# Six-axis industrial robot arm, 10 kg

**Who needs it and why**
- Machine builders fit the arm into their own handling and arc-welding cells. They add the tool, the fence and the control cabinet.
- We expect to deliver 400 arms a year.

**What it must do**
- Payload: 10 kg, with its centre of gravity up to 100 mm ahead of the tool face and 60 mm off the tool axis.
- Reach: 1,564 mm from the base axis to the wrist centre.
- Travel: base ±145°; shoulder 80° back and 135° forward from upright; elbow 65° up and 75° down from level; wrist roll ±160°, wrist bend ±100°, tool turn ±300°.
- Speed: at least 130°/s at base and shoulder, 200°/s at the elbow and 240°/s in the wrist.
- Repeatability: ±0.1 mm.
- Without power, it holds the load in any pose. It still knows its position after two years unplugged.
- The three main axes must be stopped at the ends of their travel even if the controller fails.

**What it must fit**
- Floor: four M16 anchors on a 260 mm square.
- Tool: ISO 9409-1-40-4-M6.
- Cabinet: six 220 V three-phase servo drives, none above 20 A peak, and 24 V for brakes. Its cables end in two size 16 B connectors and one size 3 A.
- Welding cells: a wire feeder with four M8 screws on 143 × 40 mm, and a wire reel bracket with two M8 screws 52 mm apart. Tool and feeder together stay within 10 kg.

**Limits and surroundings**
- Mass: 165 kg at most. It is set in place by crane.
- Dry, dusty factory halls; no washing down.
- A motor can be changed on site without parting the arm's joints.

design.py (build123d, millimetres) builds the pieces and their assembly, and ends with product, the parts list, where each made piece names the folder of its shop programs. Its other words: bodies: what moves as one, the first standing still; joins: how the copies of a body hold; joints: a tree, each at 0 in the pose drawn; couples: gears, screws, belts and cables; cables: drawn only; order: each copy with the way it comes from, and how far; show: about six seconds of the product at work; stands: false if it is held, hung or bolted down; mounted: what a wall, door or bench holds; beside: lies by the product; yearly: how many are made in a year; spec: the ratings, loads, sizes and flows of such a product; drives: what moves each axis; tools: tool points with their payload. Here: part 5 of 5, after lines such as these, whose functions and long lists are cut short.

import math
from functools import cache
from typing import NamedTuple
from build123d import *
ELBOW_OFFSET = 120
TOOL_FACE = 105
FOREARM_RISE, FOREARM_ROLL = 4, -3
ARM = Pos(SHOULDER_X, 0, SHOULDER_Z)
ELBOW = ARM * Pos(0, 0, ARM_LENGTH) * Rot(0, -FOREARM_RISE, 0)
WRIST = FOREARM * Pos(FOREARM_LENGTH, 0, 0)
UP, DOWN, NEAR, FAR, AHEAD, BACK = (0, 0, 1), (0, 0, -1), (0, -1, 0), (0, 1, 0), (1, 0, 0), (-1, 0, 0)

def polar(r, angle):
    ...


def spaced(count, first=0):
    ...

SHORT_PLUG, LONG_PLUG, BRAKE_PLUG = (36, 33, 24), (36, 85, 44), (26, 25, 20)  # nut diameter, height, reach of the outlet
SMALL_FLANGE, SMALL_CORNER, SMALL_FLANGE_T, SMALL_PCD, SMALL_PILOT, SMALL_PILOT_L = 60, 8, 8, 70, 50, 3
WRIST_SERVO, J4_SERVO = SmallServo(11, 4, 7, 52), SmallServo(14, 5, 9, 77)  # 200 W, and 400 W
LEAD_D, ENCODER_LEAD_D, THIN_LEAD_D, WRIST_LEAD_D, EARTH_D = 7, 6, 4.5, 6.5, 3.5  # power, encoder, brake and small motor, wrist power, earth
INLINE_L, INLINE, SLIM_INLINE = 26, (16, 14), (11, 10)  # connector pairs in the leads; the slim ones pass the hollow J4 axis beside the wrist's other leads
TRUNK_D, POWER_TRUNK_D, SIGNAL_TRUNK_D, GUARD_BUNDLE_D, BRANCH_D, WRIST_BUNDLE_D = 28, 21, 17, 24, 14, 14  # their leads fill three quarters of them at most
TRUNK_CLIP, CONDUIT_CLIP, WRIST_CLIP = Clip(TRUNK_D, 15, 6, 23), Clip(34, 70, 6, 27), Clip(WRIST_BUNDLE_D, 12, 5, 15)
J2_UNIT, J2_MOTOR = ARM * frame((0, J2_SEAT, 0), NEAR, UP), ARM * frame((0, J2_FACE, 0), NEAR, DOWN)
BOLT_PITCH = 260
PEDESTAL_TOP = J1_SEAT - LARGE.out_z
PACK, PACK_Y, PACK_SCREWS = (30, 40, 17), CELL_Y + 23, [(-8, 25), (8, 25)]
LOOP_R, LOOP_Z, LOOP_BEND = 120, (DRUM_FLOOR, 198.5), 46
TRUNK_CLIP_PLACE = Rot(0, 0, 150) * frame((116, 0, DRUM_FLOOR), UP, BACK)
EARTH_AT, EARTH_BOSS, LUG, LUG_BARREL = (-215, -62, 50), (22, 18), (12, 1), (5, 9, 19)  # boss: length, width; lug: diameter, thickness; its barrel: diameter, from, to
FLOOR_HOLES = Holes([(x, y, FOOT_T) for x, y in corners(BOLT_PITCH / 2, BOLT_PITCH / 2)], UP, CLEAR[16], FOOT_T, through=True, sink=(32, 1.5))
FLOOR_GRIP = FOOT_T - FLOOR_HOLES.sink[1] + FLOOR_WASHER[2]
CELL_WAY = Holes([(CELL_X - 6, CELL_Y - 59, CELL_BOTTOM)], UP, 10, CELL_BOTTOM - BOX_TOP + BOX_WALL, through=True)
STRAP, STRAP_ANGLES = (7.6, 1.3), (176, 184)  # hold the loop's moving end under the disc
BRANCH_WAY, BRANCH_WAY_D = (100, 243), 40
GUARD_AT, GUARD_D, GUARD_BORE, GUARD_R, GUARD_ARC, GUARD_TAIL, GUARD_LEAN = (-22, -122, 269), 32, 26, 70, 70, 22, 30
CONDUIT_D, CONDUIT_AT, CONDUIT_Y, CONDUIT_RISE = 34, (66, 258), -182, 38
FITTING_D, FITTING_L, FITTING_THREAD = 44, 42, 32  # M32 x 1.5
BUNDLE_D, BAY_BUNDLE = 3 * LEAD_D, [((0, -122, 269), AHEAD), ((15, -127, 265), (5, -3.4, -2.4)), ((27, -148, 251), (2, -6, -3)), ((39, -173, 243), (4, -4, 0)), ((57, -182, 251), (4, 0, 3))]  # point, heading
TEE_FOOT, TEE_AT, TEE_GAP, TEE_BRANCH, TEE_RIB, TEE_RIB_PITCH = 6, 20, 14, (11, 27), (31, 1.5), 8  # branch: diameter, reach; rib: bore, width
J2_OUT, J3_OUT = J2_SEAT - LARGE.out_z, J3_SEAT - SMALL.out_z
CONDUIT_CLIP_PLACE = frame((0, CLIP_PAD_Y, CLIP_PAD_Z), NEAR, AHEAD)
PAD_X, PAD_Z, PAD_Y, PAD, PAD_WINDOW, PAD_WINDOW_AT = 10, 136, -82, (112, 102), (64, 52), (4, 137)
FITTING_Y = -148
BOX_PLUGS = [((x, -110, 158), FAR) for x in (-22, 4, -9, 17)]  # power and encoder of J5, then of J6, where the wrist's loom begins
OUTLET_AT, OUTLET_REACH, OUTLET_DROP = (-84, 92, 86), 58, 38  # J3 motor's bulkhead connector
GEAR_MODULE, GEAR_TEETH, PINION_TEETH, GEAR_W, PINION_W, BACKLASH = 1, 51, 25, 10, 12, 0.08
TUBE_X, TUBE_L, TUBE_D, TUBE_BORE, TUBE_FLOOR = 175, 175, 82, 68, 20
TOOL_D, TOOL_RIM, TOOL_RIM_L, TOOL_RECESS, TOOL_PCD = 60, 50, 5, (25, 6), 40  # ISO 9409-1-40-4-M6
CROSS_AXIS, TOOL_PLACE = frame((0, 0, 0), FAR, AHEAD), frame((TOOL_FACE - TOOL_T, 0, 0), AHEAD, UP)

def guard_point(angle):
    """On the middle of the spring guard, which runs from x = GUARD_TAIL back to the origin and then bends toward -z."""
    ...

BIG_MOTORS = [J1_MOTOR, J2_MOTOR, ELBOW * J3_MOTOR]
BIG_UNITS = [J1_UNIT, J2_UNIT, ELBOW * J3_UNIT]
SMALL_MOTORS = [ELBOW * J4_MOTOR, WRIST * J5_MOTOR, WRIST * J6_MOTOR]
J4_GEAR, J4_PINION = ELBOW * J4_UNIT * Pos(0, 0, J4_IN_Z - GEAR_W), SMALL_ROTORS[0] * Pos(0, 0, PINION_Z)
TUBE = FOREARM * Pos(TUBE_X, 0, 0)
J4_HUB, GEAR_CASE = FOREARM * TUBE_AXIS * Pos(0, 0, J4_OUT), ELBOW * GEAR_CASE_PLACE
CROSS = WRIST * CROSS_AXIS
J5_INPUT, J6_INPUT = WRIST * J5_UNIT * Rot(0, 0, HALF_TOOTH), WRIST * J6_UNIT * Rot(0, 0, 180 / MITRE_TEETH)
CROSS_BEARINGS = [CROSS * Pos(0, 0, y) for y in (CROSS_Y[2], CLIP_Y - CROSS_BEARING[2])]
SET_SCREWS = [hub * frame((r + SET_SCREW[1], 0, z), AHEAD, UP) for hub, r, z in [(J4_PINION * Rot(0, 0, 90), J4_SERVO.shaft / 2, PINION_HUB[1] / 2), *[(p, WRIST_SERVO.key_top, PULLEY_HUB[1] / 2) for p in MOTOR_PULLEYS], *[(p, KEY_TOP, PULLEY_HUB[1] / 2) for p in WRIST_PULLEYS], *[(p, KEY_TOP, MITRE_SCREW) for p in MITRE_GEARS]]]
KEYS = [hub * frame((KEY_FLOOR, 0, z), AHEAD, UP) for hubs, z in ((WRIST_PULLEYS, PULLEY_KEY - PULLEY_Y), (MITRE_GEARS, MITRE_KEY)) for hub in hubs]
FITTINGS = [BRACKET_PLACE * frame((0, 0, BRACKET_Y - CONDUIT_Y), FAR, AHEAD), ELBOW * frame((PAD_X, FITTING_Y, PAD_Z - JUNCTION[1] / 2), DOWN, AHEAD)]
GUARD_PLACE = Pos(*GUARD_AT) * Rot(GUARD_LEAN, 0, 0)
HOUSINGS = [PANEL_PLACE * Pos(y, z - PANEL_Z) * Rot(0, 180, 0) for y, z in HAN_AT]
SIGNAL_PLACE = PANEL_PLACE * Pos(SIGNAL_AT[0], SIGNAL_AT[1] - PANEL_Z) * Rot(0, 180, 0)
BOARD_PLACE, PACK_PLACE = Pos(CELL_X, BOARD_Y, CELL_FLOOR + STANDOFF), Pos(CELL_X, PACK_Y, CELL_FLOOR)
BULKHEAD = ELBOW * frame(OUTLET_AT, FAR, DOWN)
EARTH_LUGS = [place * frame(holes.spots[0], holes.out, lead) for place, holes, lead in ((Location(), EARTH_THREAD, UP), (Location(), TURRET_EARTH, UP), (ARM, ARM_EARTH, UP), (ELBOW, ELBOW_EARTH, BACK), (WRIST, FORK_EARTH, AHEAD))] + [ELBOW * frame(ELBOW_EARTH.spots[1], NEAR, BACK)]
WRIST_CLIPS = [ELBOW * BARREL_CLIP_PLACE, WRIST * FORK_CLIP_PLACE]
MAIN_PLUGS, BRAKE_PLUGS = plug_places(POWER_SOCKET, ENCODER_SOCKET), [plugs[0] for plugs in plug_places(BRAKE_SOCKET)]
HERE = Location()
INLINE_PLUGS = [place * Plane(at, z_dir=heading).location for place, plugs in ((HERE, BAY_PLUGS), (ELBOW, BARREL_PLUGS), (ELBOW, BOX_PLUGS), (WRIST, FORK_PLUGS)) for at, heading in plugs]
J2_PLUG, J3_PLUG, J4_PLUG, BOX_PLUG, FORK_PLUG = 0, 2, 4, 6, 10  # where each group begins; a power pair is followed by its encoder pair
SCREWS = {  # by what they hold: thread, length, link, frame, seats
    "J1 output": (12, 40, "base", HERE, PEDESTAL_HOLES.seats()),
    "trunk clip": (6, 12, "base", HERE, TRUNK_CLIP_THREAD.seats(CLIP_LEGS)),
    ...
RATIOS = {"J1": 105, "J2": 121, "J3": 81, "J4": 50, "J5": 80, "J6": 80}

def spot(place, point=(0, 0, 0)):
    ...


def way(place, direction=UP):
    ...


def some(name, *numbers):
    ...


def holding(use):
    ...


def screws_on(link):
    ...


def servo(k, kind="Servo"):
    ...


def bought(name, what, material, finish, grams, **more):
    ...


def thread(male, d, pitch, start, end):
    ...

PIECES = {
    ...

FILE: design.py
    **bought("Conduit fitting", "straight fitting for corrugated conduit 34, M32 x 1.5", "PA6", "black plastic", 34, threads=[thread(True, FITTING_THREAD, 1.5, (0, 0, 0), (0, 0, -12))]),
    **bought("Lock nut", "gland lock nut M32 x 1.5", "brass", "nickel", 11, threads=[thread(False, FITTING_THREAD, 1.5, (0, 0, 0), (0, 0, 4))]),
    **bought("Spring guard", "close-wound cable guard spring 32 x 3", "spring steel", "#55524f steel", 170),
    **bought("Saddle", "two-piece pipe clip for 32 mm, rubber-lined zinc steel", "mild steel", "zinc steel", 11),
    **bought("Cable tie", "nylon cable strap, 4.8 wide", "PA66", "white plastic", 1, flexible=True),
    **bought("Trunk strap", f"heavy nylon cable strap, {STRAP[0]} wide", "PA66", "black plastic", 3, flexible=True),
    **{k: v for name, clip, grams in (("Trunk clip", TRUNK_CLIP, 20), ("Wrist clip", WRIST_CLIP, 10)) for k, v in bought(name, f"rubber-lined steel P-clip for {clip.d} mm, M{clip.screw}", "mild steel", "zinc steel", grams).items()},
    **bought("Conduit clip", f"hinged tee with screw foot for corrugated conduit {CONDUIT_D}, ribbed, with a sealed branch", "PA6", "black plastic", 30),
    **bought("Earth lug", "crimp ring lug M6 with a toothed ring, for 2.5 mm2", "copper", "nickel", 2),
    **bought("Inline connector", "latching wire-to-wire connector pair, keyed, 9 poles, 250 V 9 A", "PA66", "white plastic", 9),
    **bought("Wrist connector", "slim latching wire-to-wire connector pair, keyed, 6 poles, 250 V 5 A", "PA66", "white plastic", 4),
    **bought("Encoder connector", "slim latching wire-to-wire connector pair, keyed, 8 poles, gold contacts, 30 V", "PA66", "black plastic", 4),
    **{f"Screw M{d}x{length}": {"bought": f"ISO4762 M{d}x{length}", "finish": "blackened steel"} for d, length, *_ in SCREWS.values()},
}

LINKS = {
    "base": [],
    "turret": ["Turret-1", "Rear stop-1", "Front stop-1", "Harness bracket-1", "J1 reducer case-1", "J2 reducer case-1", *servo(1), *servo(2), *some("Large O-ring", 1, 2), *some("Motor O-ring", 1, 2), *some("Grease plug", 4, 5), *some("Short motor plug", 1, 2), *some("Long motor plug", 1, 2), *some("Brake plug", 1, 2), "Conduit fitting-1", "Lock nut-1", "Spring guard-1", *some("Saddle", 1, 2), *some("Cable tie", 1, 2, 3), *some("Trunk strap", 1, 2), "Inline connector-1", "Encoder connector-1", "Earth lug-2"],
    "lower arm": ["Lower arm-1", "Arm cover-1", "Shoulder disc-1", "Elbow disc-1", "J2 reducer output-1", "J3 reducer output-1", *some("Grease plug", 2, 3), *some("Diamond pin", 2, 3), "Conduit clip-1", "Earth lug-3"],
    "elbow": ["Elbow housing-1", "Junction box-1", "Gland plate-1", "Roof plate-1", "Box gasket-1", "J4 ring-1", "Gear case-1", "J3 reducer case-1", "J4 reducer case-1", *servo(3), *servo(1, "J4 servo"), "Small O-ring-1", "Motor O-ring-3", "Gear case O-ring-1", "Shaft seal-1", *some("Grease plug", 6, 7, 8), *some("Bumper", 1, 2), *some("Bumper post", 1, 2), *some("Bumper washer", 1, 2), *some("Long motor plug", 3, 4), "Brake plug-3", "Bulkhead connector-1", "Conduit fitting-2", "Lock nut-2", "Dowel-1", *some("Diamond pin", 4, 5), *some("Inline connector", 2, 3), *some("Wrist connector", 1, 2), *some("Encoder connector", 2, 3, 4, 5), "Wrist clip-1", *some("Earth lug", 4, 6)],
    "forearm": ["Forearm tube-1", "J4 hub-1", "Clamp ring-1", "Fork-1", "Cable sleeve-1", "Support cap-1", "Support bearing outer ring-1", "J4 flexspline-1", "J5 reducer case-1", *servo(1, "Small servo"), *servo(2, "Small servo"), *some("Motor plate", 1, 2), "J5 belt-1", "J6 belt-1", "Dowel-2", *some("Diamond pin", 6, 7), *some("Wrist connector", 3, 4), *some("Encoder connector", 6, 7), "Wrist clip-2", "Earth lug-5"],
    "wrist": ["Wrist body-1", "Cartridge-1", "Wrist seal-1", "Circlip-1", "Support bearing inner ring-1", *some("Shaft bearing outer ring", 1, 2), "J5 flexspline-1", "J6 reducer case-1", "Small dowel-1", *some("Grease plug", 9, 10)],
    "tool": ["Tool flange-1", "J6 flexspline-1", "Small dowel-2"],
    "J1 rotor": ["Servo rotor-1", "J1 input gear-1"],
    "J2 rotor": ["Servo rotor-2", "J2 input gear-1"],
    "J3 rotor": ["Servo rotor-3", "J3 input gear-1"],
    "J4 rotor": ["J4 servo rotor-1", "J4 pinion-1", "Set screw-1"],
    "J5 rotor": ["Small servo rotor-1", "Motor pulley-1", "Set screw-2"],
    "J6 rotor": ["Small servo rotor-2", "Motor pulley-2", "Set screw-3"],
    "J4 input": ["J4 wave generator-1", "J4 gear-1"],
    "J5 input": ["J5 wave generator-1", "Wrist pulley-1", "Key-1", "Set screw-4"],
    "cross shaft": ["Cross shaft-1", "Wrist pulley-2", "Mitre gear-1", "End washer-1", *some("Spacer", 1, 2), *some("Shaft bearing inner ring", 1, 2), *some("Key", 2, 3), "Shim-1", *some("Set screw", 5, 6)],
    "J6 input": ["J6 wave generator-1", "Mitre gear-2", "Key-4", "Shim-2", "Set screw-7"],
}


def hinge(name, on, moves, place, axis=UP, **more):
    return {"name": name, "type": "hinge", "on": on, "moves": moves, "at": spot(place), "axis": way(place, axis), **more}


# The ranges are the controller's, counted from the pose as drawn. The stops of J1 meet at 170 degrees each way, those of J2 at
# 95 back and 156 forward, and J3's bumpers at 80 up and 89 down; the wrist has none.
JOINTS = [
    hinge("J1", "base", "turret", Pos(0, 0, PEDESTAL_TOP), range=[-165, 165]),
    hinge("J2", "turret", "lower arm", ARM * Pos(0, J2_OUT, 0), FAR, range=[-90, 155]),
    hinge("J3", "lower arm", "elbow", ELBOW * Pos(0, J3_OUT, 0), FAR, range=[FOREARM_RISE - 75, FOREARM_RISE + 85]),
    hinge("J4", "elbow", "forearm", TUBE, AHEAD, range=[-180 - FOREARM_ROLL, 180 - FOREARM_ROLL]),
    hinge("J5", "forearm", "wrist", WRIST, FAR, range=[-115, 115]),
    hinge("J6", "wrist", "tool", WRIST * TOOL_PLACE, range=[-360, 360]),
    hinge("J1 motor", "turret", "J1 rotor", BIG_MOTORS[0]),
    hinge("J2 motor", "turret", "J2 rotor", BIG_MOTORS[1]),
    hinge("J3 motor", "elbow", "J3 rotor", BIG_MOTORS[2]),
    hinge("J4 motor", "elbow", "J4 rotor", SMALL_MOTORS[0]),
    hinge("J5 motor", "forearm", "J5 rotor", SMALL_MOTORS[1], DOWN),
    hinge("J6 motor", "forearm", "J6 rotor", SMALL_MOTORS[2]),
    hinge("J4 generator", "elbow", "J4 input", J4_GEAR),
    hinge("J5 generator", "forearm", "J5 input", J5_INPUT),
    hinge("J6 generator", "wrist", "J6 input", J6_INPUT),
    hinge("J6 cross shaft", "wrist", "cross shaft", CROSS_BEARINGS[0]),
]

COUPLES = [
    {"follows": "J1 motor", "drive": "J1", "ratio": RATIOS["J1"], "between": ["J1 input gear-1", "J1 reducer output-1"], "unit": True},
    {"follows": "J2 motor", "drive": "J2", "ratio": -RATIOS["J2"], "between": ["J2 input gear-1", "J2 reducer output-1"], "unit": True},
    {"follows": "J3 motor", "drive": "J3", "ratio": RATIOS["J3"], "between": ["J3 input gear-1", "J3 reducer output-1"], "unit": True},
    *[{"follows": f"{j} generator", "drive": j, "ratio": -RATIOS[j], "between": [f"{j} wave generator-1", f"{j} flexspline-1"], "unit": True} for j in ("J4", "J5", "J6")],
    {"follows": "J4 motor", "drive": "J4 generator", "ratio": -GEAR_TEETH / PINION_TEETH, "between": ["J4 pinion-1", "J4 gear-1"]},
    {"follows": "J5 motor", "drive": "J5 generator", "between": ["Motor pulley-1", "Wrist pulley-1"], "belt": "J5 belt-1"},
    # Swinging J5 also rolls one mitre gear round the other, which turns J6 by 1/80 of the swing unless the controller offsets it
    {"follows": "J6 cross shaft", "drive": "J6 generator", "ratio": -1, "between": ["Mitre gear-1", "Mitre gear-2"]},
    {"follows": "J6 motor", "drive": "J6 cross shaft", "between": ["Motor pulley-2", "Wrist pulley-2"], "belt": "J6 belt-1"},
]

DRIVES = [
    {"joint": "J1", "by": ["Servo stator-1", "Servo rotor-1"], "rated": 400, "peak": 1000, "speed": 170, "brake": True},
    {"joint": "J2", "by": ["Servo stator-2", "Servo rotor-2"], "rated": 600, "peak": 1500, "speed": 148, "brake": True},
    {"joint": "J3", "by": ["Servo stator-3", "Servo rotor-3"], "rated": 245, "peak": 612, "speed": 222, "brake": True},
    {"joint": "J4", "by": ["J4 servo stator-1", "J4 servo rotor-1"], "rated": 47, "peak": 140, "speed": 275, "brake": True},
    {"joint": "J5", "by": ["Small servo stator-1", "Small servo rotor-1"], "rated": 29, "peak": 56, "speed": 375, "brake": True},
    {"joint": "J6", "by": ["Small servo stator-2", "Small servo rotor-2"], "rated": 10, "peak": 30, "speed": 375, "brake": True, "with": "J5"},
]

# Electrics. The cabinet is left out; it runs on 3 x 380 V, 4 kVA, and feeds the arm through the three connectors on the base.
# Rails: motor power 3 x 220 V from six servo drives on a 310 V link; brakes 24 V 4 A from the cabinet's supply;
#   encoders 5 V 0.15 A each from their drives; encoder backup 3.6 V 0.12 mA from the battery board in the base.
# J1, J2, J3: 1.5 kW, 6 A rated and 18 A peak, each on a 20 A drive; 4 x 1.5 mm2 with earth, two pins a phase in the power insert.
#   Brakes 24 V 0.9 A, each on its own relay, 2 x 0.5 mm2. Encoders RS-485 to the drive, three shielded pairs.
# J4: 400 W, 2.8 A rated and 8.4 A peak, on a 10 A drive; 4 x 0.75 mm2. J5, J6: 200 W, 1.6 A rated and 4.8 A peak, each on a 6 A drive; 4 x 0.5 mm2.
#   Each has its brake pair (24 V 0.3 A) in the same lead. Encoders as above.
# Ways: a power trunk and a signal trunk, each in a braided wear sleeve and one inside the other's bend, roll in the lined drum between a clip on its floor
#   and two straps under the turret. J1's leads leave them past the straps and J2's in the bay; the conduit takes the rest to the junction box, from which
#   J3's and J4's go into the barrel, and those of J5 and J6 through the hollow J4 axis.
#   These are torsion leads for 360 degrees a metre; they lie slack and side by side over the 0.57 m between the clips in barrel and fork.
# Looms: each is made and tested on the bench, and is fitted or renewed without cutting a lead or drawing a pin.
#   The main loom carries its spring guard, its conduit and the fittings. It runs from the base's inserts to J1's plugs, and ends in connectors
#   for J2 in the bay, for J3 and J4 in the barrel, and for the wrist in the junction box; those of J2 and J3 have two poles a phase.
#   J2's leads go from their plugs back through the turret's wall, and J3's bulkhead has short leads of its own, each small end first.
#   The wrist's loom goes through J4 from the rear, one slim connector after another.
# Earth: the cabinet's earth comes in by the power insert and goes to a screw of its own in the base. From there a 2.5 mm2 core runs with the
#   power leads to a screw in turret, lower arm and elbow, and from a second screw there to the fork; each motor has an earth core too.
#   The cabinet has the breakers, and the battery pack its own fuse.
# The user's signal cores end on terminals in the junction box
# A bundle of leads is drawn as one cable of the bundle's diameter
# Stop: the two-channel circuit of pendant, cabinet and fence opens the drives' contactors and the brake relays, so all six brakes close.
def route(link, place, *points):
    """Points of a cable in a link's frame, each with its heading if that is given."""
    return [(link, Vector(spot(place, p[0])), Vector(way(place, p[1]))) if len(p) == 2 else (link, Vector(spot(place, p)), None) for p in points]


def cable(d, *parts, finish="black rubber"):
    stations = [station for part in parts for station in part]
    through = []
    for k, (link, at, heading) in enumerate(stations):
        before, after = stations[max(k - 1, 0)][1], stations[min(k + 1, len(stations) - 1)][1]
        heading = heading or sum((step.normalized() for step in (at - before, after - at) if step.length), Vector())
        through.append([link, [round(v, 2) for v in at], [round(v, 3) for v in heading.normalized()]])
    return {"d": d, "finish": finish, "through": through}


def into_plug(link, place, size):
    d, height, reach = size
    return route(link, place, ((reach, 0, height - d / 2 + 2), BACK), ((reach - 10, 0, height - d / 2 + 2), BACK))


def inline_end(link, k, end, x=0):
    return route(link, INLINE_PLUGS[k], ((x, 0, end * INLINE_L / 2), UP))


def into_small_servo(link, k, outlet, heading):
    return route(link, SMALL_MOTORS[k], ((SMALL_FLANGE / 2 + 3.5, -5 * heading[1], -(WRIST_SERVO if k else J4_SERVO).outlets[outlet] - 4 * heading[2]), heading))


def in_drum(angle, z, climb=0, r=LOOP_R):
    """A place in the drum, heading clockwise; a climb of 180 degrees turns that round."""
    along, up = polar(1, climb)
    return (*polar(r, angle), z), (*polar(along, angle - 90), up)


def trunk(d, inset, shift, lift):
    """From the clip on the drum's floor, round the rolling bend and through the straps, into the spring guard."""
    low, high = LOOP_Z[0] + inset + d / 2, LOOP_Z[1] - inset - d / 2
    r = (high - low) / 2
    bend = [in_drum(LOOP_BEND - math.degrees(polar(r, climb)[1] / LOOP_R), low + r - polar(r, climb)[0], climb) for climb in range(0, 181, 30)]
    lower = route("base", TRUNK_CLIP_PLACE, ((0, 12, TRUNK_CLIP.rise - shift), FAR)) + route("base", HERE, in_drum(110, low), in_drum(78, low), *bend, *[in_drum(a, high, 180) for a in (78, 110, 143)])
    return cable(d, lower, route("turret", HERE, *[in_drum(a, high, 180) for a in STRAP_ANGLES], in_drum(208, high + lift, 160, LOOP_R - 2)), in_guard(GUARD_ARC))


def in_guard(*angles):
    return route("turret", GUARD_PLACE, *[(guard_point(a), (polar(1, a)[0], 0, polar(1, a)[1])) for a in angles])


def through_clip(link, place, clip, *ends):
    return route(link, place, *[((0, y, clip.rise), FAR if ends[-1] >= ends[0] else NEAR) for y in ends])


def into_lug(link, k):
    return route(link, EARTH_LUGS[k], ((LUG_BARREL[2], 0, LUG_BARREL[0] / 2), BACK))


def out_of_fitting(x, y):
    """Up from the conduit into the junction box."""
    return route("elbow", ELBOW, *[((PAD_X + x, FITTING_Y + y, z), UP) for z in (88, 108)])


def beside(at, heading, angle):
    """A place in a bundle of seven leads, round the middle one."""
    t = Vector(heading).normalized()
    n = Vector(UP).cross(t).normalized()
    u, v = polar(LEAD_D, angle)
    return tuple(Vector(at) + n * u + t.cross(n) * v), heading


EARTH_WIRE = "#8fae2b PVC"
TRUNK_START = route("base", TRUNK_CLIP_PLACE, ((0, -12, TRUNK_CLIP.rise), FAR))
J1_FORK = route("turret", HERE, in_drum(192, 189, 170))
J2_FORK = route("turret", HERE, ((-24, 150, 348), (0, 2, -3)))
WRIST_FORK = route("forearm", WRIST_CLIPS[1], ((0, -WRIST_CLIP.width / 2, WRIST_CLIP.rise), NEAR))
BRANCH_START = route("turret", HERE, ((BRANCH_WAY[0] + 4, -88, BRANCH_WAY[1] + 8), (1, 9, -3)))
WRIST_START = through_clip("elbow", WRIST_CLIPS[0], WRIST_CLIP, 6, -6)
BULKHEAD_LEADS = [(LEAD_D, 0, 3, (3.5, -2), -12), (ENCODER_LEAD_D, 1, 0, (-4, 0), -20), (THIN_LEAD_D, 0, -3.5, (1, 4.5), -5)]  # diameter, its connector and its place there, its place in the bulkhead, x in the barrel's window
WRIST_LEADS = [(WRIST_LEAD_D, "red PVC"), (THIN_LEAD_D, "black rubber")] * 2
TEE = ARM * CONDUIT_CLIP_PLACE
CABLES = [
    cable(POWER_TRUNK_D, route("base", HOUSINGS[0], ((0, 0, -8), DOWN)), TRUNK_START),
    cable(SIGNAL_TRUNK_D, route("base", HOUSINGS[1], ((0, -20, -8), (-2, -1, -5))), route("base", HERE, ((-160, 3, 52), (10, 3, -3))), TRUNK_START),
    cable(EARTH_D, route("base", HOUSINGS[0], ((0, 28, -8), DOWN)), route("base", EARTH_LUGS[0], ((LUG_BARREL[2] + 20, 0, LUG_BARREL[0] / 2), BACK)), into_lug("base", 0), finish=EARTH_WIRE),
    cable(ENCODER_LEAD_D, route("base", SIGNAL_PLACE, ((0, 0, 4), DOWN), ((0, 0, -14), DOWN)), route("base", HERE, (-200, 30, 95), ((-160, 3, 52), (10, 3, -3)))),
    *[cable(1.5, route("base", PACK_PLACE, ((4 * x, -PACK[1] / 2, 13), NEAR)), route("base", BOARD_PLACE, ((x, 21, 5), NEAR)), finish=f"{colour} PVC") for x, colour in ((-1, "red"), (1, "black"))],
    cable(4, route("base", BOARD_PLACE, ((0, -13, 8), NEAR)), route("base", HERE, (tuple(Vector(CELL_WAY.spots[0]) + (-2, -2, 10)), DOWN), (tuple(Vector(CELL_WAY.spots[0]) - (0, 0, 14)), DOWN), (-205, -40, 118), ((-160, 3, 52), (10, 3, -3)))),
    cable(TRUNK_D, through_clip("base", TRUNK_CLIP_PLACE, TRUNK_CLIP, -12, 12)),
    trunk(POWER_TRUNK_D, 0, (TRUNK_D - POWER_TRUNK_D) / 2, 4),
    trunk(SIGNAL_TRUNK_D, POWER_TRUNK_D, (SIGNAL_TRUNK_D - TRUNK_D) / 2, 10),
    cable(GUARD_BUNDLE_D, in_guard(GUARD_ARC, GUARD_ARC / 2, 0), route("turret", GUARD_PLACE, ((GUARD_TAIL, 0, 0), AHEAD))),

    cable(LEAD_D, J1_FORK, route("turret", HERE, ((-113, -58, 224), UP)), into_plug("turret", MAIN_PLUGS[0][0], SHORT_PLUG)),
    cable(THIN_LEAD_D, J1_FORK, route("turret", HERE, ((-104, -58, 222), (1, 0, 4)), (-91, -53, 278)), into_plug("turret", BRAKE_PLUGS[0], BRAKE_PLUG)),
    cable(ENCODER_LEAD_D, J1_FORK, route("turret", HERE, ((-98, -62, 220), (1, 0, 3)), (-81, -61, 280), (-79, -54, 330)), into_plug("turret", MAIN_PLUGS[0][1], SHORT_PLUG)),
    *[cable(d, route("turret", HERE, ((0, -122 + y, 275), AHEAD)), inline_end("turret", J2_PLUG + k, -1)) for k, (d, y) in enumerate(((LEAD_D, -4), (ENCODER_LEAD_D, 4)))],
    *[cable(d, inline_end("turret", J2_PLUG + k, 1), route("turret", HERE, ((101, y, 272), (3, 5, -8))), BRANCH_START) for k, (d, y) in enumerate(((LEAD_D, -119), (ENCODER_LEAD_D, -110)))],
    cable(EARTH_D, route("turret", HERE, ((0, -115, 272), AHEAD), ((30, -110, 281), (10, 1, 3)), ((62, -98, 288), (10, 1, 0)), ((96, -102, 266), (3, 2, -8))), BRANCH_START, finish=EARTH_WIRE),
    cable(BRANCH_D, BRANCH_START, route("turret", HERE, ((109, -14, 274), (-3, 6, 8)), (78, -4, 349), ((48, 25, 398), (-6, 6, 4)), (10, 62, 402), (-17, 104, 387)), J2_FORK),
    cable(LEAD_D, J2_FORK, route("turret", HERE, (14, 152, 306)), into_plug("turret", MAIN_PLUGS[1][0], LONG_PLUG)),
    cable(THIN_LEAD_D, J2_FORK, route("turret", HERE, (20, 172, 322), (80, 176, 365)), into_plug("turret", BRAKE_PLUGS[1], BRAKE_PLUG)),
    cable(ENCODER_LEAD_D, J2_FORK, route("turret", HERE, (10, 195, 312), (60, 222, 326)), into_plug("turret", MAIN_PLUGS[1][1], LONG_PLUG)),
    cable(EARTH_D, J2_FORK, route("turret", HERE, ((-20, 135, 322), (0, -5, -1))), into_lug("turret", 1), finish=EARTH_WIRE),
    cable(LEAD_D, route("turret", HERE, *BAY_BUNDLE)),
    *[cable(LEAD_D, route("turret", HERE, *[beside(at, heading, angle) for at, heading in BAY_BUNDLE])) for angle in spaced(6, 30)],
    cable(CONDUIT_D, route("turret", FITTINGS[0], ((0, 0, 14), UP), ((0, 0, FITTING_L), UP)),
          route("lower arm", ARM, ((19, -180, -92), (4, 0, 10)), (33, -180, -38), (32, -178, 22), (20, -180, 84), (4, -200, 165)), through_clip("lower arm", TEE, CONDUIT_CLIP, -45, TEE_AT - TEE_GAP / 2), finish="black plastic"),
    cable(CONDUIT_D, through_clip("lower arm", TEE, CONDUIT_CLIP, TEE_AT + TEE_GAP / 2, 115),
          route("lower arm", ARM, (0, -190, 480), (2, -160, 570)), route("elbow", FITTINGS[1], ((0, 0, FITTING_L), DOWN), ((0, 0, 14), DOWN)), finish="black plastic"),
    cable(EARTH_D, route("lower arm", TEE, *[((-x, TEE_AT, CONDUIT_CLIP.rise), BACK) for x in (CONDUIT_D / 2 - 2, TEE_BRANCH[1])], ((-41, 36, 24), (0, 5, 1)), ((-39, 76, 32), FAR), ((-38, 91, 17), DOWN)), into_lug("lower arm", 2), finish=EARTH_WIRE),
    *[cable(d, out_of_fitting(-6 + 3 * k, 5 - 6 * k), route("elbow", ELBOW, ((x / 2, -117, 134 + 3 * k), (-2, 10, 0)), ((x, -66, 118), (-3, 8, -2)), ((x - 38, -38 - 3 * plug, 108 - shift), (-9, 5, -1))), inline_end("elbow", J3_PLUG + plug, -1, shift)) for k, (d, plug, shift, _, x) in enumerate(BULKHEAD_LEADS)],
    *[cable(d, inline_end("elbow", J3_PLUG + plug, 1, shift), route("elbow", ELBOW, *[((OUTLET_AT[0] + u, y, OUTLET_AT[2] + v), FAR) for y in (74, OUTLET_AT[1] + 2)])) for d, plug, shift, (u, v), _ in BULKHEAD_LEADS],
    cable(LEAD_D, route("elbow", BULKHEAD, ((OUTLET_DROP - 14, 3, OUTLET_REACH - 3), AHEAD), ((OUTLET_DROP, 3, OUTLET_REACH - 3), AHEAD)), route("elbow", ELBOW, (-104, 148, 0), (-138, 148, -55), (-155, 148, -120), (-140, 147, -166), (-95, 146, -174)), into_plug("elbow", MAIN_PLUGS[2][0], LONG_PLUG)),
    cable(ENCODER_LEAD_D, route("elbow", BULKHEAD, ((OUTLET_DROP - 14, 3, OUTLET_REACH + 5), AHEAD), ((OUTLET_DROP, 3, OUTLET_REACH + 5), AHEAD)), route("elbow", ELBOW, (-102, 166, 0), (-126, 190, -58), (-128, 218, -112), (-96, 242, -134)), into_plug("elbow", MAIN_PLUGS[2][1], LONG_PLUG)),
    cable(THIN_LEAD_D, route("elbow", BULKHEAD, ((OUTLET_DROP - 14, -5, OUTLET_REACH), AHEAD), ((OUTLET_DROP, -5, OUTLET_REACH), AHEAD)), route("elbow", ELBOW, (-96, 162, -10), (-108, 178, -75), (-84, 194, -108), (-54, 197, -92)), into_plug("elbow", BRAKE_PLUGS[2], BRAKE_PLUG), finish="grey PVC"),
    *[cable(d, out_of_fitting(3 + 4 * k, 8 - 4 * k), route("elbow", ELBOW, ((12 + 7 * k, -114, 134), FAR), ((4 + 7 * k, -58, 117), (-2, 8, 0)), ((-48, -32 + 12 * k, 113), (-10, -4, 1)), ((-92, -21 + 18 * k, 136), (0, 10, 7))), inline_end("elbow", J4_PLUG + k, -1), finish=finish) for k, (d, finish) in enumerate(WRIST_LEADS[:2])],
    cable(WRIST_LEAD_D, inline_end("elbow", J4_PLUG, 1), route("elbow", ELBOW, (-15, 18, 163), (25, 34, 158)), into_small_servo("elbow", 0, 0, UP)),
    cable(THIN_LEAD_D, inline_end("elbow", J4_PLUG + 1, 1), into_small_servo("elbow", 0, 1, UP)),
    cable(EARTH_D, out_of_fitting(9, -2), route("elbow", ELBOW, ((20, -130, 126), (-1, 5, 0)), ((12, -100, 124), FAR)), into_lug("elbow", 3), finish=EARTH_WIRE),
    *[cable(d, out_of_fitting(BOX_PLUGS[k][0][0] / 4, -7), inline_end("elbow", BOX_PLUG + k, -1), finish=finish) for k, (d, finish) in enumerate(WRIST_LEADS)],
    *[cable(d, inline_end("elbow", BOX_PLUG + k, 1), WRIST_START[:1], finish=finish) for k, (d, finish) in enumerate(WRIST_LEADS)],
    cable(EARTH_D, route("elbow", EARTH_LUGS[5], ((LUG_BARREL[2], 0, LUG_BARREL[0] / 2), AHEAD)), route("elbow", ELBOW, ((-2, -84, 146), BACK)), WRIST_START[:1], finish=EARTH_WIRE),
    cable(WRIST_BUNDLE_D, WRIST_START,
          route("elbow", ELBOW, ((19, 0, ELBOW_OFFSET + 13), (9, 2, -4))), route("elbow", GEAR_CASE, ((-2, 0, 0), UP)),
          route("forearm", TUBE, ((TUBE_FLOOR, 0, 0), AHEAD), ((TUBE_L, 0, -18), AHEAD)), through_clip("forearm", WRIST_CLIPS[1], WRIST_CLIP, 6, -6)),
    *[cable(d, WRIST_FORK, inline_end("forearm", FORK_PLUG + k, -1), finish=finish) for k, (d, finish) in enumerate(WRIST_LEADS[:3])],
    cable(THIN_LEAD_D, WRIST_FORK, route("forearm", WRIST, ((-269, -8, 8), (3, -7, 7))), inline_end("forearm", FORK_PLUG + 3, -1)),
    cable(EARTH_D, WRIST_FORK, route("forearm", WRIST, ((-263, 0, 8), (10, 1, 0)), ((-250, 4, -6), (0, 1, -5))), into_lug("forearm", 4), finish=EARTH_WIRE),
    cable(THIN_LEAD_D, inline_end("forearm", FORK_PLUG, 1), route("forearm", WRIST, ((-204, -31, 35), AHEAD)), into_small_servo("forearm", 1, 0, NEAR)),
    cable(THIN_LEAD_D, inline_end("forearm", FORK_PLUG + 1, 1), route("forearm", WRIST, ((-205, 6, 35), AHEAD), (-165, 22, 34)), into_small_servo("forearm", 1, 1, NEAR)),
    cable(THIN_LEAD_D, inline_end("forearm", FORK_PLUG + 2, 1), into_small_servo("forearm", 2, 0, FAR)),
    cable(THIN_LEAD_D, inline_end("forearm", FORK_PLUG + 3, 1), route("forearm", WRIST, ((-285, -70, 5), DOWN), (-256, -56, -30), (-234, -54, -18), (-229, -52, 12), (-216, -42, 31)), into_small_servo("forearm", 2, 1, FAR)),
]


def put(copies, place=None, side=UP, travel=0):
    return {"put": copies if isinstance(copies, list) else [copies], **({"from": way(place, side), "travel": travel} if place else {})}


def screw_in(use, travel=0):
    _, length, _, place, seats = SCREWS[use]
    return put(holding(use), place * seats[0], UP, travel or length + 5)


def set_screw_in(k):
    return put(f"Set screw-{k}", SET_SCREWS[k - 1], UP, 8)


def aside(name, *steps):
    return {"group": name, "steps": list(steps)}


def whole_servo(k, kind="Servo"):
    return [*servo(k, kind), f"{kind} rotor-{k}"]


def key_in(k):
    return put(f"Key-{k}", KEYS[k - 1], UP, 5)


def earth_on(link, k, travel):
    return [put(f"Earth lug-{k}", EARTH_LUGS[k - 1], UP, travel), screw_in(f"{link} earth")]


def cycloidal_in(k, ring):
    joint, unit = f"J{k}", BIG_UNITS[k - 1]
    return [put(ring, unit, UP, 90), put([f"{joint} reducer case-1", f"{joint} reducer output-1"], unit, UP, 100), screw_in(f"{joint} case")]


def geared_servo(k):
    return aside(f"J{k} motor", put(whole_servo(k)), put(f"J{k} input gear-1", BIG_MOTORS[k - 1], UP, 50), screw_in(f"J{k} draw", 130))


def wave_unit(joint):
    return [f"{joint} reducer case-1", f"{joint} flexspline-1", f"{joint} wave generator-1"]


def plugs_on(k, main):
    return put([*main, f"Brake plug-{k}"], BIG_MOTORS[k - 1], AHEAD, 15)


def wrist_motor(k):
    motor = SMALL_MOTORS[k]
    return aside(f"J{k + 4} motor", put(whole_servo(k, "Small servo")), put(f"Motor plate-{k}", motor, UP, 35), screw_in(f"J{k + 4} motor"))


def bearing(name, k):
    return [f"{name} bearing inner ring-{k}", f"{name} bearing outer ring-{k}"]


COVERS = [("Fork", 1, "near fork cover"), ("Fork", 2, "far fork cover"), ("Bay", 1, "bay cover"), ("Rear", 1, "rear cover")]  # they go on last, once the robot is greased, mastered and run in

ORDER = [
    put("Base-1"),
    put("Stop pin-1", HERE, UP, 80),
    put("Stop sleeve-1", HERE, UP, 45),
    put("Diamond pin-1", HERE, UP, 15),
    {"put": ["Drum liner-1"], "in_place": "wound"},  # coiled small, and let spring out over the ledge
    put("Trunk clip-1", HERE, UP, 175),
    screw_in("trunk clip"),
    put("Ledge shoe-1", HERE, UP, 60),
    screw_in("ledge shoe"),
    aside("turret", put("Turret-1"), *cycloidal_in(1, "Large O-ring-1")),
    put("@turret", HERE, UP, 90),
    screw_in("J1 output"),
    {"put": some("Trunk strap", 1, 2), "in_place": "tied"},
    put("Saddle-1", HERE, NEAR, 90),
    {"put": ["Spring guard-1"], "in_place": "threaded"},  # it is on the main loom, which lay in the drum and has come up through the bay's floor
    put("Saddle-2", HERE, NEAR, 70),
    screw_in("saddle"),
    put("Grease plug-1", HERE, FAR, 15),
    put("Grease plug-4", HERE, UP, 15),
    put("Motor O-ring-1", HERE, UP, 10),
    geared_servo(1),
    {"put": ["@J1 motor"], "path": [[0, 0, 58], [-20, 0, 0], [0, 0, 22], [-240, 0, 0]]},
    screw_in("J1 motor", 330),
    plugs_on(1, some("Short motor plug", 1, 2)),
    *cycloidal_in(2, "Large O-ring-2"),
    put("Motor O-ring-2", J2_MOTOR, DOWN, 30),
    geared_servo(2),
    put("@J2 motor", J2_MOTOR, DOWN, 250),
    screw_in("J2 motor"),
    put("Grease plug-5", HERE, FAR, 30),
    plugs_on(2, some("Long motor plug", 1, 2)),
    aside("lower arm", put("Lower arm-1"), put(some("Diamond pin", 2, 3), HERE, FAR, 15)),
    put("@lower arm", HERE, NEAR, 40),
    put("Shoulder disc-1", HERE, NEAR, 120),
    screw_in("J2 output"),
    aside(
        "elbow",
        put("Elbow housing-1"),
        *cycloidal_in(3, "Small O-ring-1"),
        put("Motor O-ring-3", BIG_MOTORS[2], DOWN, 10),
        geared_servo(3),
        put("@J3 motor", BIG_MOTORS[2], DOWN, 170),
        screw_in("J3 motor"),
        put("Grease plug-6", ELBOW, AHEAD, 15),
        plugs_on(3, some("Long motor plug", 3, 4)),
        put("Bulkhead connector-1", BULKHEAD, UP, 15),
        put(some("Bumper post", 1, 2), ELBOW, NEAR, 55),
        put(some("Bumper", 1, 2), ELBOW, NEAR, 30),
        put(some("Bumper washer", 1, 2), ELBOW, NEAR, 30),
        screw_in("bumpers"),
        put("Diamond pin-4", ELBOW, AHEAD, 12),
        aside(
            "J4 housing",
            put("Gear case-1"),
            put("Shaft seal-1", ELBOW, AHEAD, 20),
            put(some("Grease plug", 7, 8), ELBOW, BACK, 15),
            aside("ring", put("J4 ring-1"), put(["Dowel-1", "Diamond pin-5"], ELBOW, BACK, 12)),
            put("@ring", ELBOW, AHEAD, 15),
            screw_in("gear case"),
        ),
        put("@J4 housing", ELBOW, AHEAD, 60),
        screw_in("ring"),
        aside("J4 drive", put(wave_unit("J4")), put("J4 gear-1", ELBOW, BACK, 20), screw_in("J4 gear")),
        put("@J4 drive", ELBOW, AHEAD, 100),
        screw_in("J4 case"),
        put("Gear case O-ring-1", ELBOW, BACK, 10),
        aside("J4 motor", put(whole_servo(1, "J4 servo")), put("J4 pinion-1", ELBOW, AHEAD, 30), set_screw_in(1)),
        {"put": ["@J4 motor"], "path": [way(ELBOW, move) for move in ((-31, 0, 0), (0, -20, 0), (-200, 0, 0))]},
        screw_in("J4 motor"),
    ),
    put("@elbow", HERE, FAR, 70),
    put("Elbow disc-1", HERE, NEAR, 60),
    screw_in("J3 output"),
    put(some("Grease plug", 2, 3), HERE, NEAR, 15),
    aside("J4 hub", put("J4 hub-1"), put("Diamond pin-6", ELBOW, BACK, 12), put("Diamond pin-7", ELBOW, AHEAD, 12)),
    put("@J4 hub", ELBOW, AHEAD, 20),
    screw_in("J4 output"),
    put("Cable sleeve-1", ELBOW, AHEAD, 110),
    put("Forearm tube-1", ELBOW, AHEAD, 20),
    put("Clamp ring-1", ELBOW, AHEAD, 165),
    screw_in("tube"),
    put("Dowel-2", ELBOW, AHEAD, 12),
    aside(
        "wrist",
        put("Fork-1"),
        aside("wrist body", put("Wrist body-1"), put("Small dowel-1", WRIST, NEAR, 25), put(some("Grease plug", 9, 10), WRIST, DOWN, 15)),
        put("@wrist body", ELBOW, AHEAD, 100),
        put(wave_unit("J5"), WRIST, NEAR, 40),
        screw_in("J5 case"),
        screw_in("J5 output"),
        aside(
            "cartridge",
            put("Cartridge-1"),
            put(bearing("Shaft", 1), CROSS, UP, 30),
            put("Cross shaft-1", CROSS, DOWN, 60),
            put("Spacer-1", CROSS, UP, 50),
            put(bearing("Shaft", 2), CROSS, UP, 40),
            put("Circlip-1", CROSS, UP, 35),
            put("Wrist seal-1", CROSS, DOWN, 25),
            put("Shim-1", CROSS, DOWN, 20),
            key_in(3),
            put("Mitre gear-1", CROSS, DOWN, 20),
            set_screw_in(6),
        ),
        put("@cartridge", CROSS, UP, 60),
        screw_in("cartridge"),
        put(bearing("Support", 1), CROSS, UP, 40),
        put("Support cap-1", CROSS, UP, 40),
        screw_in("cap"),
        aside("J6 drive", put(wave_unit("J6")), put("Shim-2", ELBOW, BACK, 20), key_in(4), put("Mitre gear-2", ELBOW, BACK, 20), set_screw_in(7)),
        put("@J6 drive", ELBOW, AHEAD, 60),
        screw_in("J6 case"),
        aside("tool flange", put("Tool flange-1"), put("Small dowel-2", ELBOW, BACK, 10)),
        put("@tool flange", ELBOW, AHEAD, 10),
        screw_in("tool flange"),
        wrist_motor(2),
        {"put": ["@J6 motor"], "path": [way(WRIST, move) for move in ((0, -7.5, 0), (-16, 0, 0), (0, -22.5, 0), (-20, 0, 0), (0, -120, 0))]},
        screw_in("J6 plate"),
        wrist_motor(1),
        {"put": ["@J5 motor"], "path": [way(WRIST, move) for move in ((0, 6, 0), (4, 0, 0), (0, 140, 0))]},
        screw_in("J5 plate"),
        put("Spacer-2", CROSS, UP, 35),
        key_in(1),
        key_in(2),
        put(["Motor pulley-1", "Wrist pulley-1"], WRIST, NEAR, 25),
        put(["Motor pulley-2", "Wrist pulley-2"], WRIST, FAR, 25),
        *[set_screw_in(k) for k in (2, 3, 4, 5)],
        put("End washer-1", CROSS, UP, 5),
        screw_in("cross shaft"),
        {"put": ["J5 belt-1", "J6 belt-1"], "in_place": "wound"},  # endless: each slides over the open end of its wrist pulley, and its motor slides back to tension it
    ),
    put("@wrist", ELBOW, AHEAD, 20),
    screw_in("fork"),
    put("Wrist clip-1", ELBOW, BACK, 100),
    screw_in("barrel clip"),
    put("Wrist clip-2", WRIST, NEAR, 80),
    screw_in("fork clip"),
    *earth_on("forearm", 5, 80),
    *earth_on("elbow", 4, 10),
    *earth_on("wrist loom", 6, 10),
    {"put": [*some("Inline connector", 1, 2, 3), *some("Wrist connector", 1, 2, 3, 4), *some("Encoder connector", *range(1, 8))], "in_place": "threaded"},  # each half comes through on its lead
    put("Box gasket-1", ELBOW, NEAR, 15),
    aside("junction box", put("Junction box-1"), put(["Gland plate-1", "Roof plate-1"], ELBOW, FAR, 100), put("Conduit fitting-2", FITTINGS[1], UP, 20), put("Lock nut-2", FITTINGS[1], DOWN, 12)),
    put("@junction box", ELBOW, NEAR, 110),
    screw_in("junction box"),
    aside("bracket", put("Harness bracket-1"), put("Conduit fitting-1", FITTINGS[0], UP, 20), put("Lock nut-1", FITTINGS[0], DOWN, 12)),
    put("@bracket", HERE, NEAR, 100),
    screw_in("bracket"),
    {"put": some("Cable tie", 1, 2, 3), "in_place": "tied"},
    *earth_on("turret", 2, 10),
    *earth_on("lower arm", 3, 50),
    put("Conduit clip-1", HERE, NEAR, 50),
    screw_in("conduit clip"),
    put("Arm cover-1", HERE, NEAR, 30),
    screw_in("cover"),
    put(["Rear stop-1", "Front stop-1"], HERE, NEAR, 80),
    screw_in("rear stop"),
    screw_in("front stop"),
    put(some("Standoff", 1, 2, 3, 4), HERE, UP, 40),
    put(["Battery board-1", "Battery pack-1"], HERE, UP, 40),
    screw_in("board"),
    screw_in("battery"),
    put("Battery lid-1", HERE, UP, 10),
    screw_in("lid"),
    *earth_on("base", 1, 45),
    put("Connector plate-1", HERE, BACK, 10),
    screw_in("connector plate"),
    put(["Connector housing-1", "Connector seal-1", "Power insert-1", *some("Connector lever", 1, 2), *some("Lever grip", 1, 2)], HERE, BACK, 80),
    put(["Connector housing-2", "Connector seal-2", "Encoder insert-1", *some("Connector lever", 3, 4), *some("Lever grip", 3, 4)], HERE, BACK, 80),
    put("Signal connector-1", HERE, BACK, 10),
    screw_in("connectors"),
    screw_in("signal connector"),
    *[{"put": [f"{name}-{k}"], "path": [[0, 0, lift], [0, 2 * y, 0]]} for name, lift in (("Floor washer", 5), ("Floor bolt", FLOOR_GRIP + 5)) for k, (_, y, _) in enumerate(FLOOR_HOLES.spots, 1)],
    *[step for name, k, use in COVERS for step in (put(f"{name} gasket-{k}", HERE, UP, 10), put(f"{name} cover-{k}", HERE, UP, 10), screw_in(use))],
]

product = {
    "name": "Six-axis industrial robot arm, 10 kg",
    "yearly": 400,
    "pieces": PIECES,
    "bodies": {link: copies + screws_on(link) for link, copies in LINKS.items()},
    "joins": [
        # The dowels are m6 in H7 holes and the bearing seats are ground to k5; both are drawn size on size
        *[[f"Dowel-{k}", host, "press"] for k, host in enumerate(("J4 ring-1", "Forearm tube-1"), 1)],
        *[[f"Diamond pin-{k}", host, "press"] for k, host in enumerate(("Base-1", "Lower arm-1", "Lower arm-1", "Elbow housing-1", "J4 ring-1", "J4 hub-1", "J4 hub-1"), 1)],
        ["Small dowel-1", "Wrist body-1", "press"],
        ["Small dowel-2", "Tool flange-1", "press"],
        ["Stop pin-1", "Base-1", "press"],
        ["Stop sleeve-1", "Stop pin-1", "press"],
        *[[f"Bumper post-{k}", "Elbow housing-1", "press"] for k in (1, 2)],
        *[[f"Bumper-{k}", f"Bumper post-{k}", "press"] for k in (1, 2)],
        ["Shaft seal-1", "Gear case-1", "press"],
        ["Wrist seal-1", "Cartridge-1", "press"],
        *[[f"Trunk strap-{k}", "Turret-1", "tie"] for k in (1, 2)],
        ["Support bearing inner ring-1", "Cartridge-1", "press"],
        *[[f"Shaft bearing inner ring-{k}", "Cross shaft-1", "press"] for k in (1, 2)],
        ["Saddle-2", "Spring guard-1", "clamp"],
        *[[f"{plate} plate-1", "Junction box-1", "weld"] for plate in ("Gland", "Roof")],
        *[[f"{name} gasket-{k}", f"{name} cover-{k}", "glue"] for name, k, _ in COVERS],
    ],
    "joints": JOINTS,
    "couples": COUPLES,
    "drives": DRIVES,
    "tools": [{"on": "Tool flange-1", "at": spot(WRIST, (TOOL_FACE, 0, 0)), "payload_kg": 10}],
    "cables": CABLES,
    "order": ORDER,
    "stands": False,
    "mounted": ["Base-1", *some("Floor bolt", 1, 2, 3, 4)],
    "beside": [copy for name, k, use in COVERS for copy in (f"{name} cover-{k}", f"{name} gasket-{k}", *holding(use))],
    "show": [
        {"move": {"J1": -50, "J2": 35, "J3": 10, "J5": 49}, "seconds": 1.2},
        {"move": {"J2": 50, "J3": 12, "J5": 32, "J6": 90}, "seconds": 0.7},
        {"move": {"J1": 0, "J2": -20, "J3": -5, "J4": 100, "J5": -70, "J6": -90}, "seconds": 1.4},
        {"move": {"J1": 60, "J2": 40, "J3": 20, "J4": 0, "J5": 34, "J6": -280}, "seconds": 1.5},
        {"move": {"J1": 0, "J2": 0, "J3": 0, "J5": 0, "J6": 0}, "seconds": 1.3},
    ],
    "spec": {
        "grams": 145000,
        "mates": [["Tool flange-1", f"PCD {TOOL_PCD}"], ["Base-1", f"holes {BOLT_PITCH}"]],
    },
}
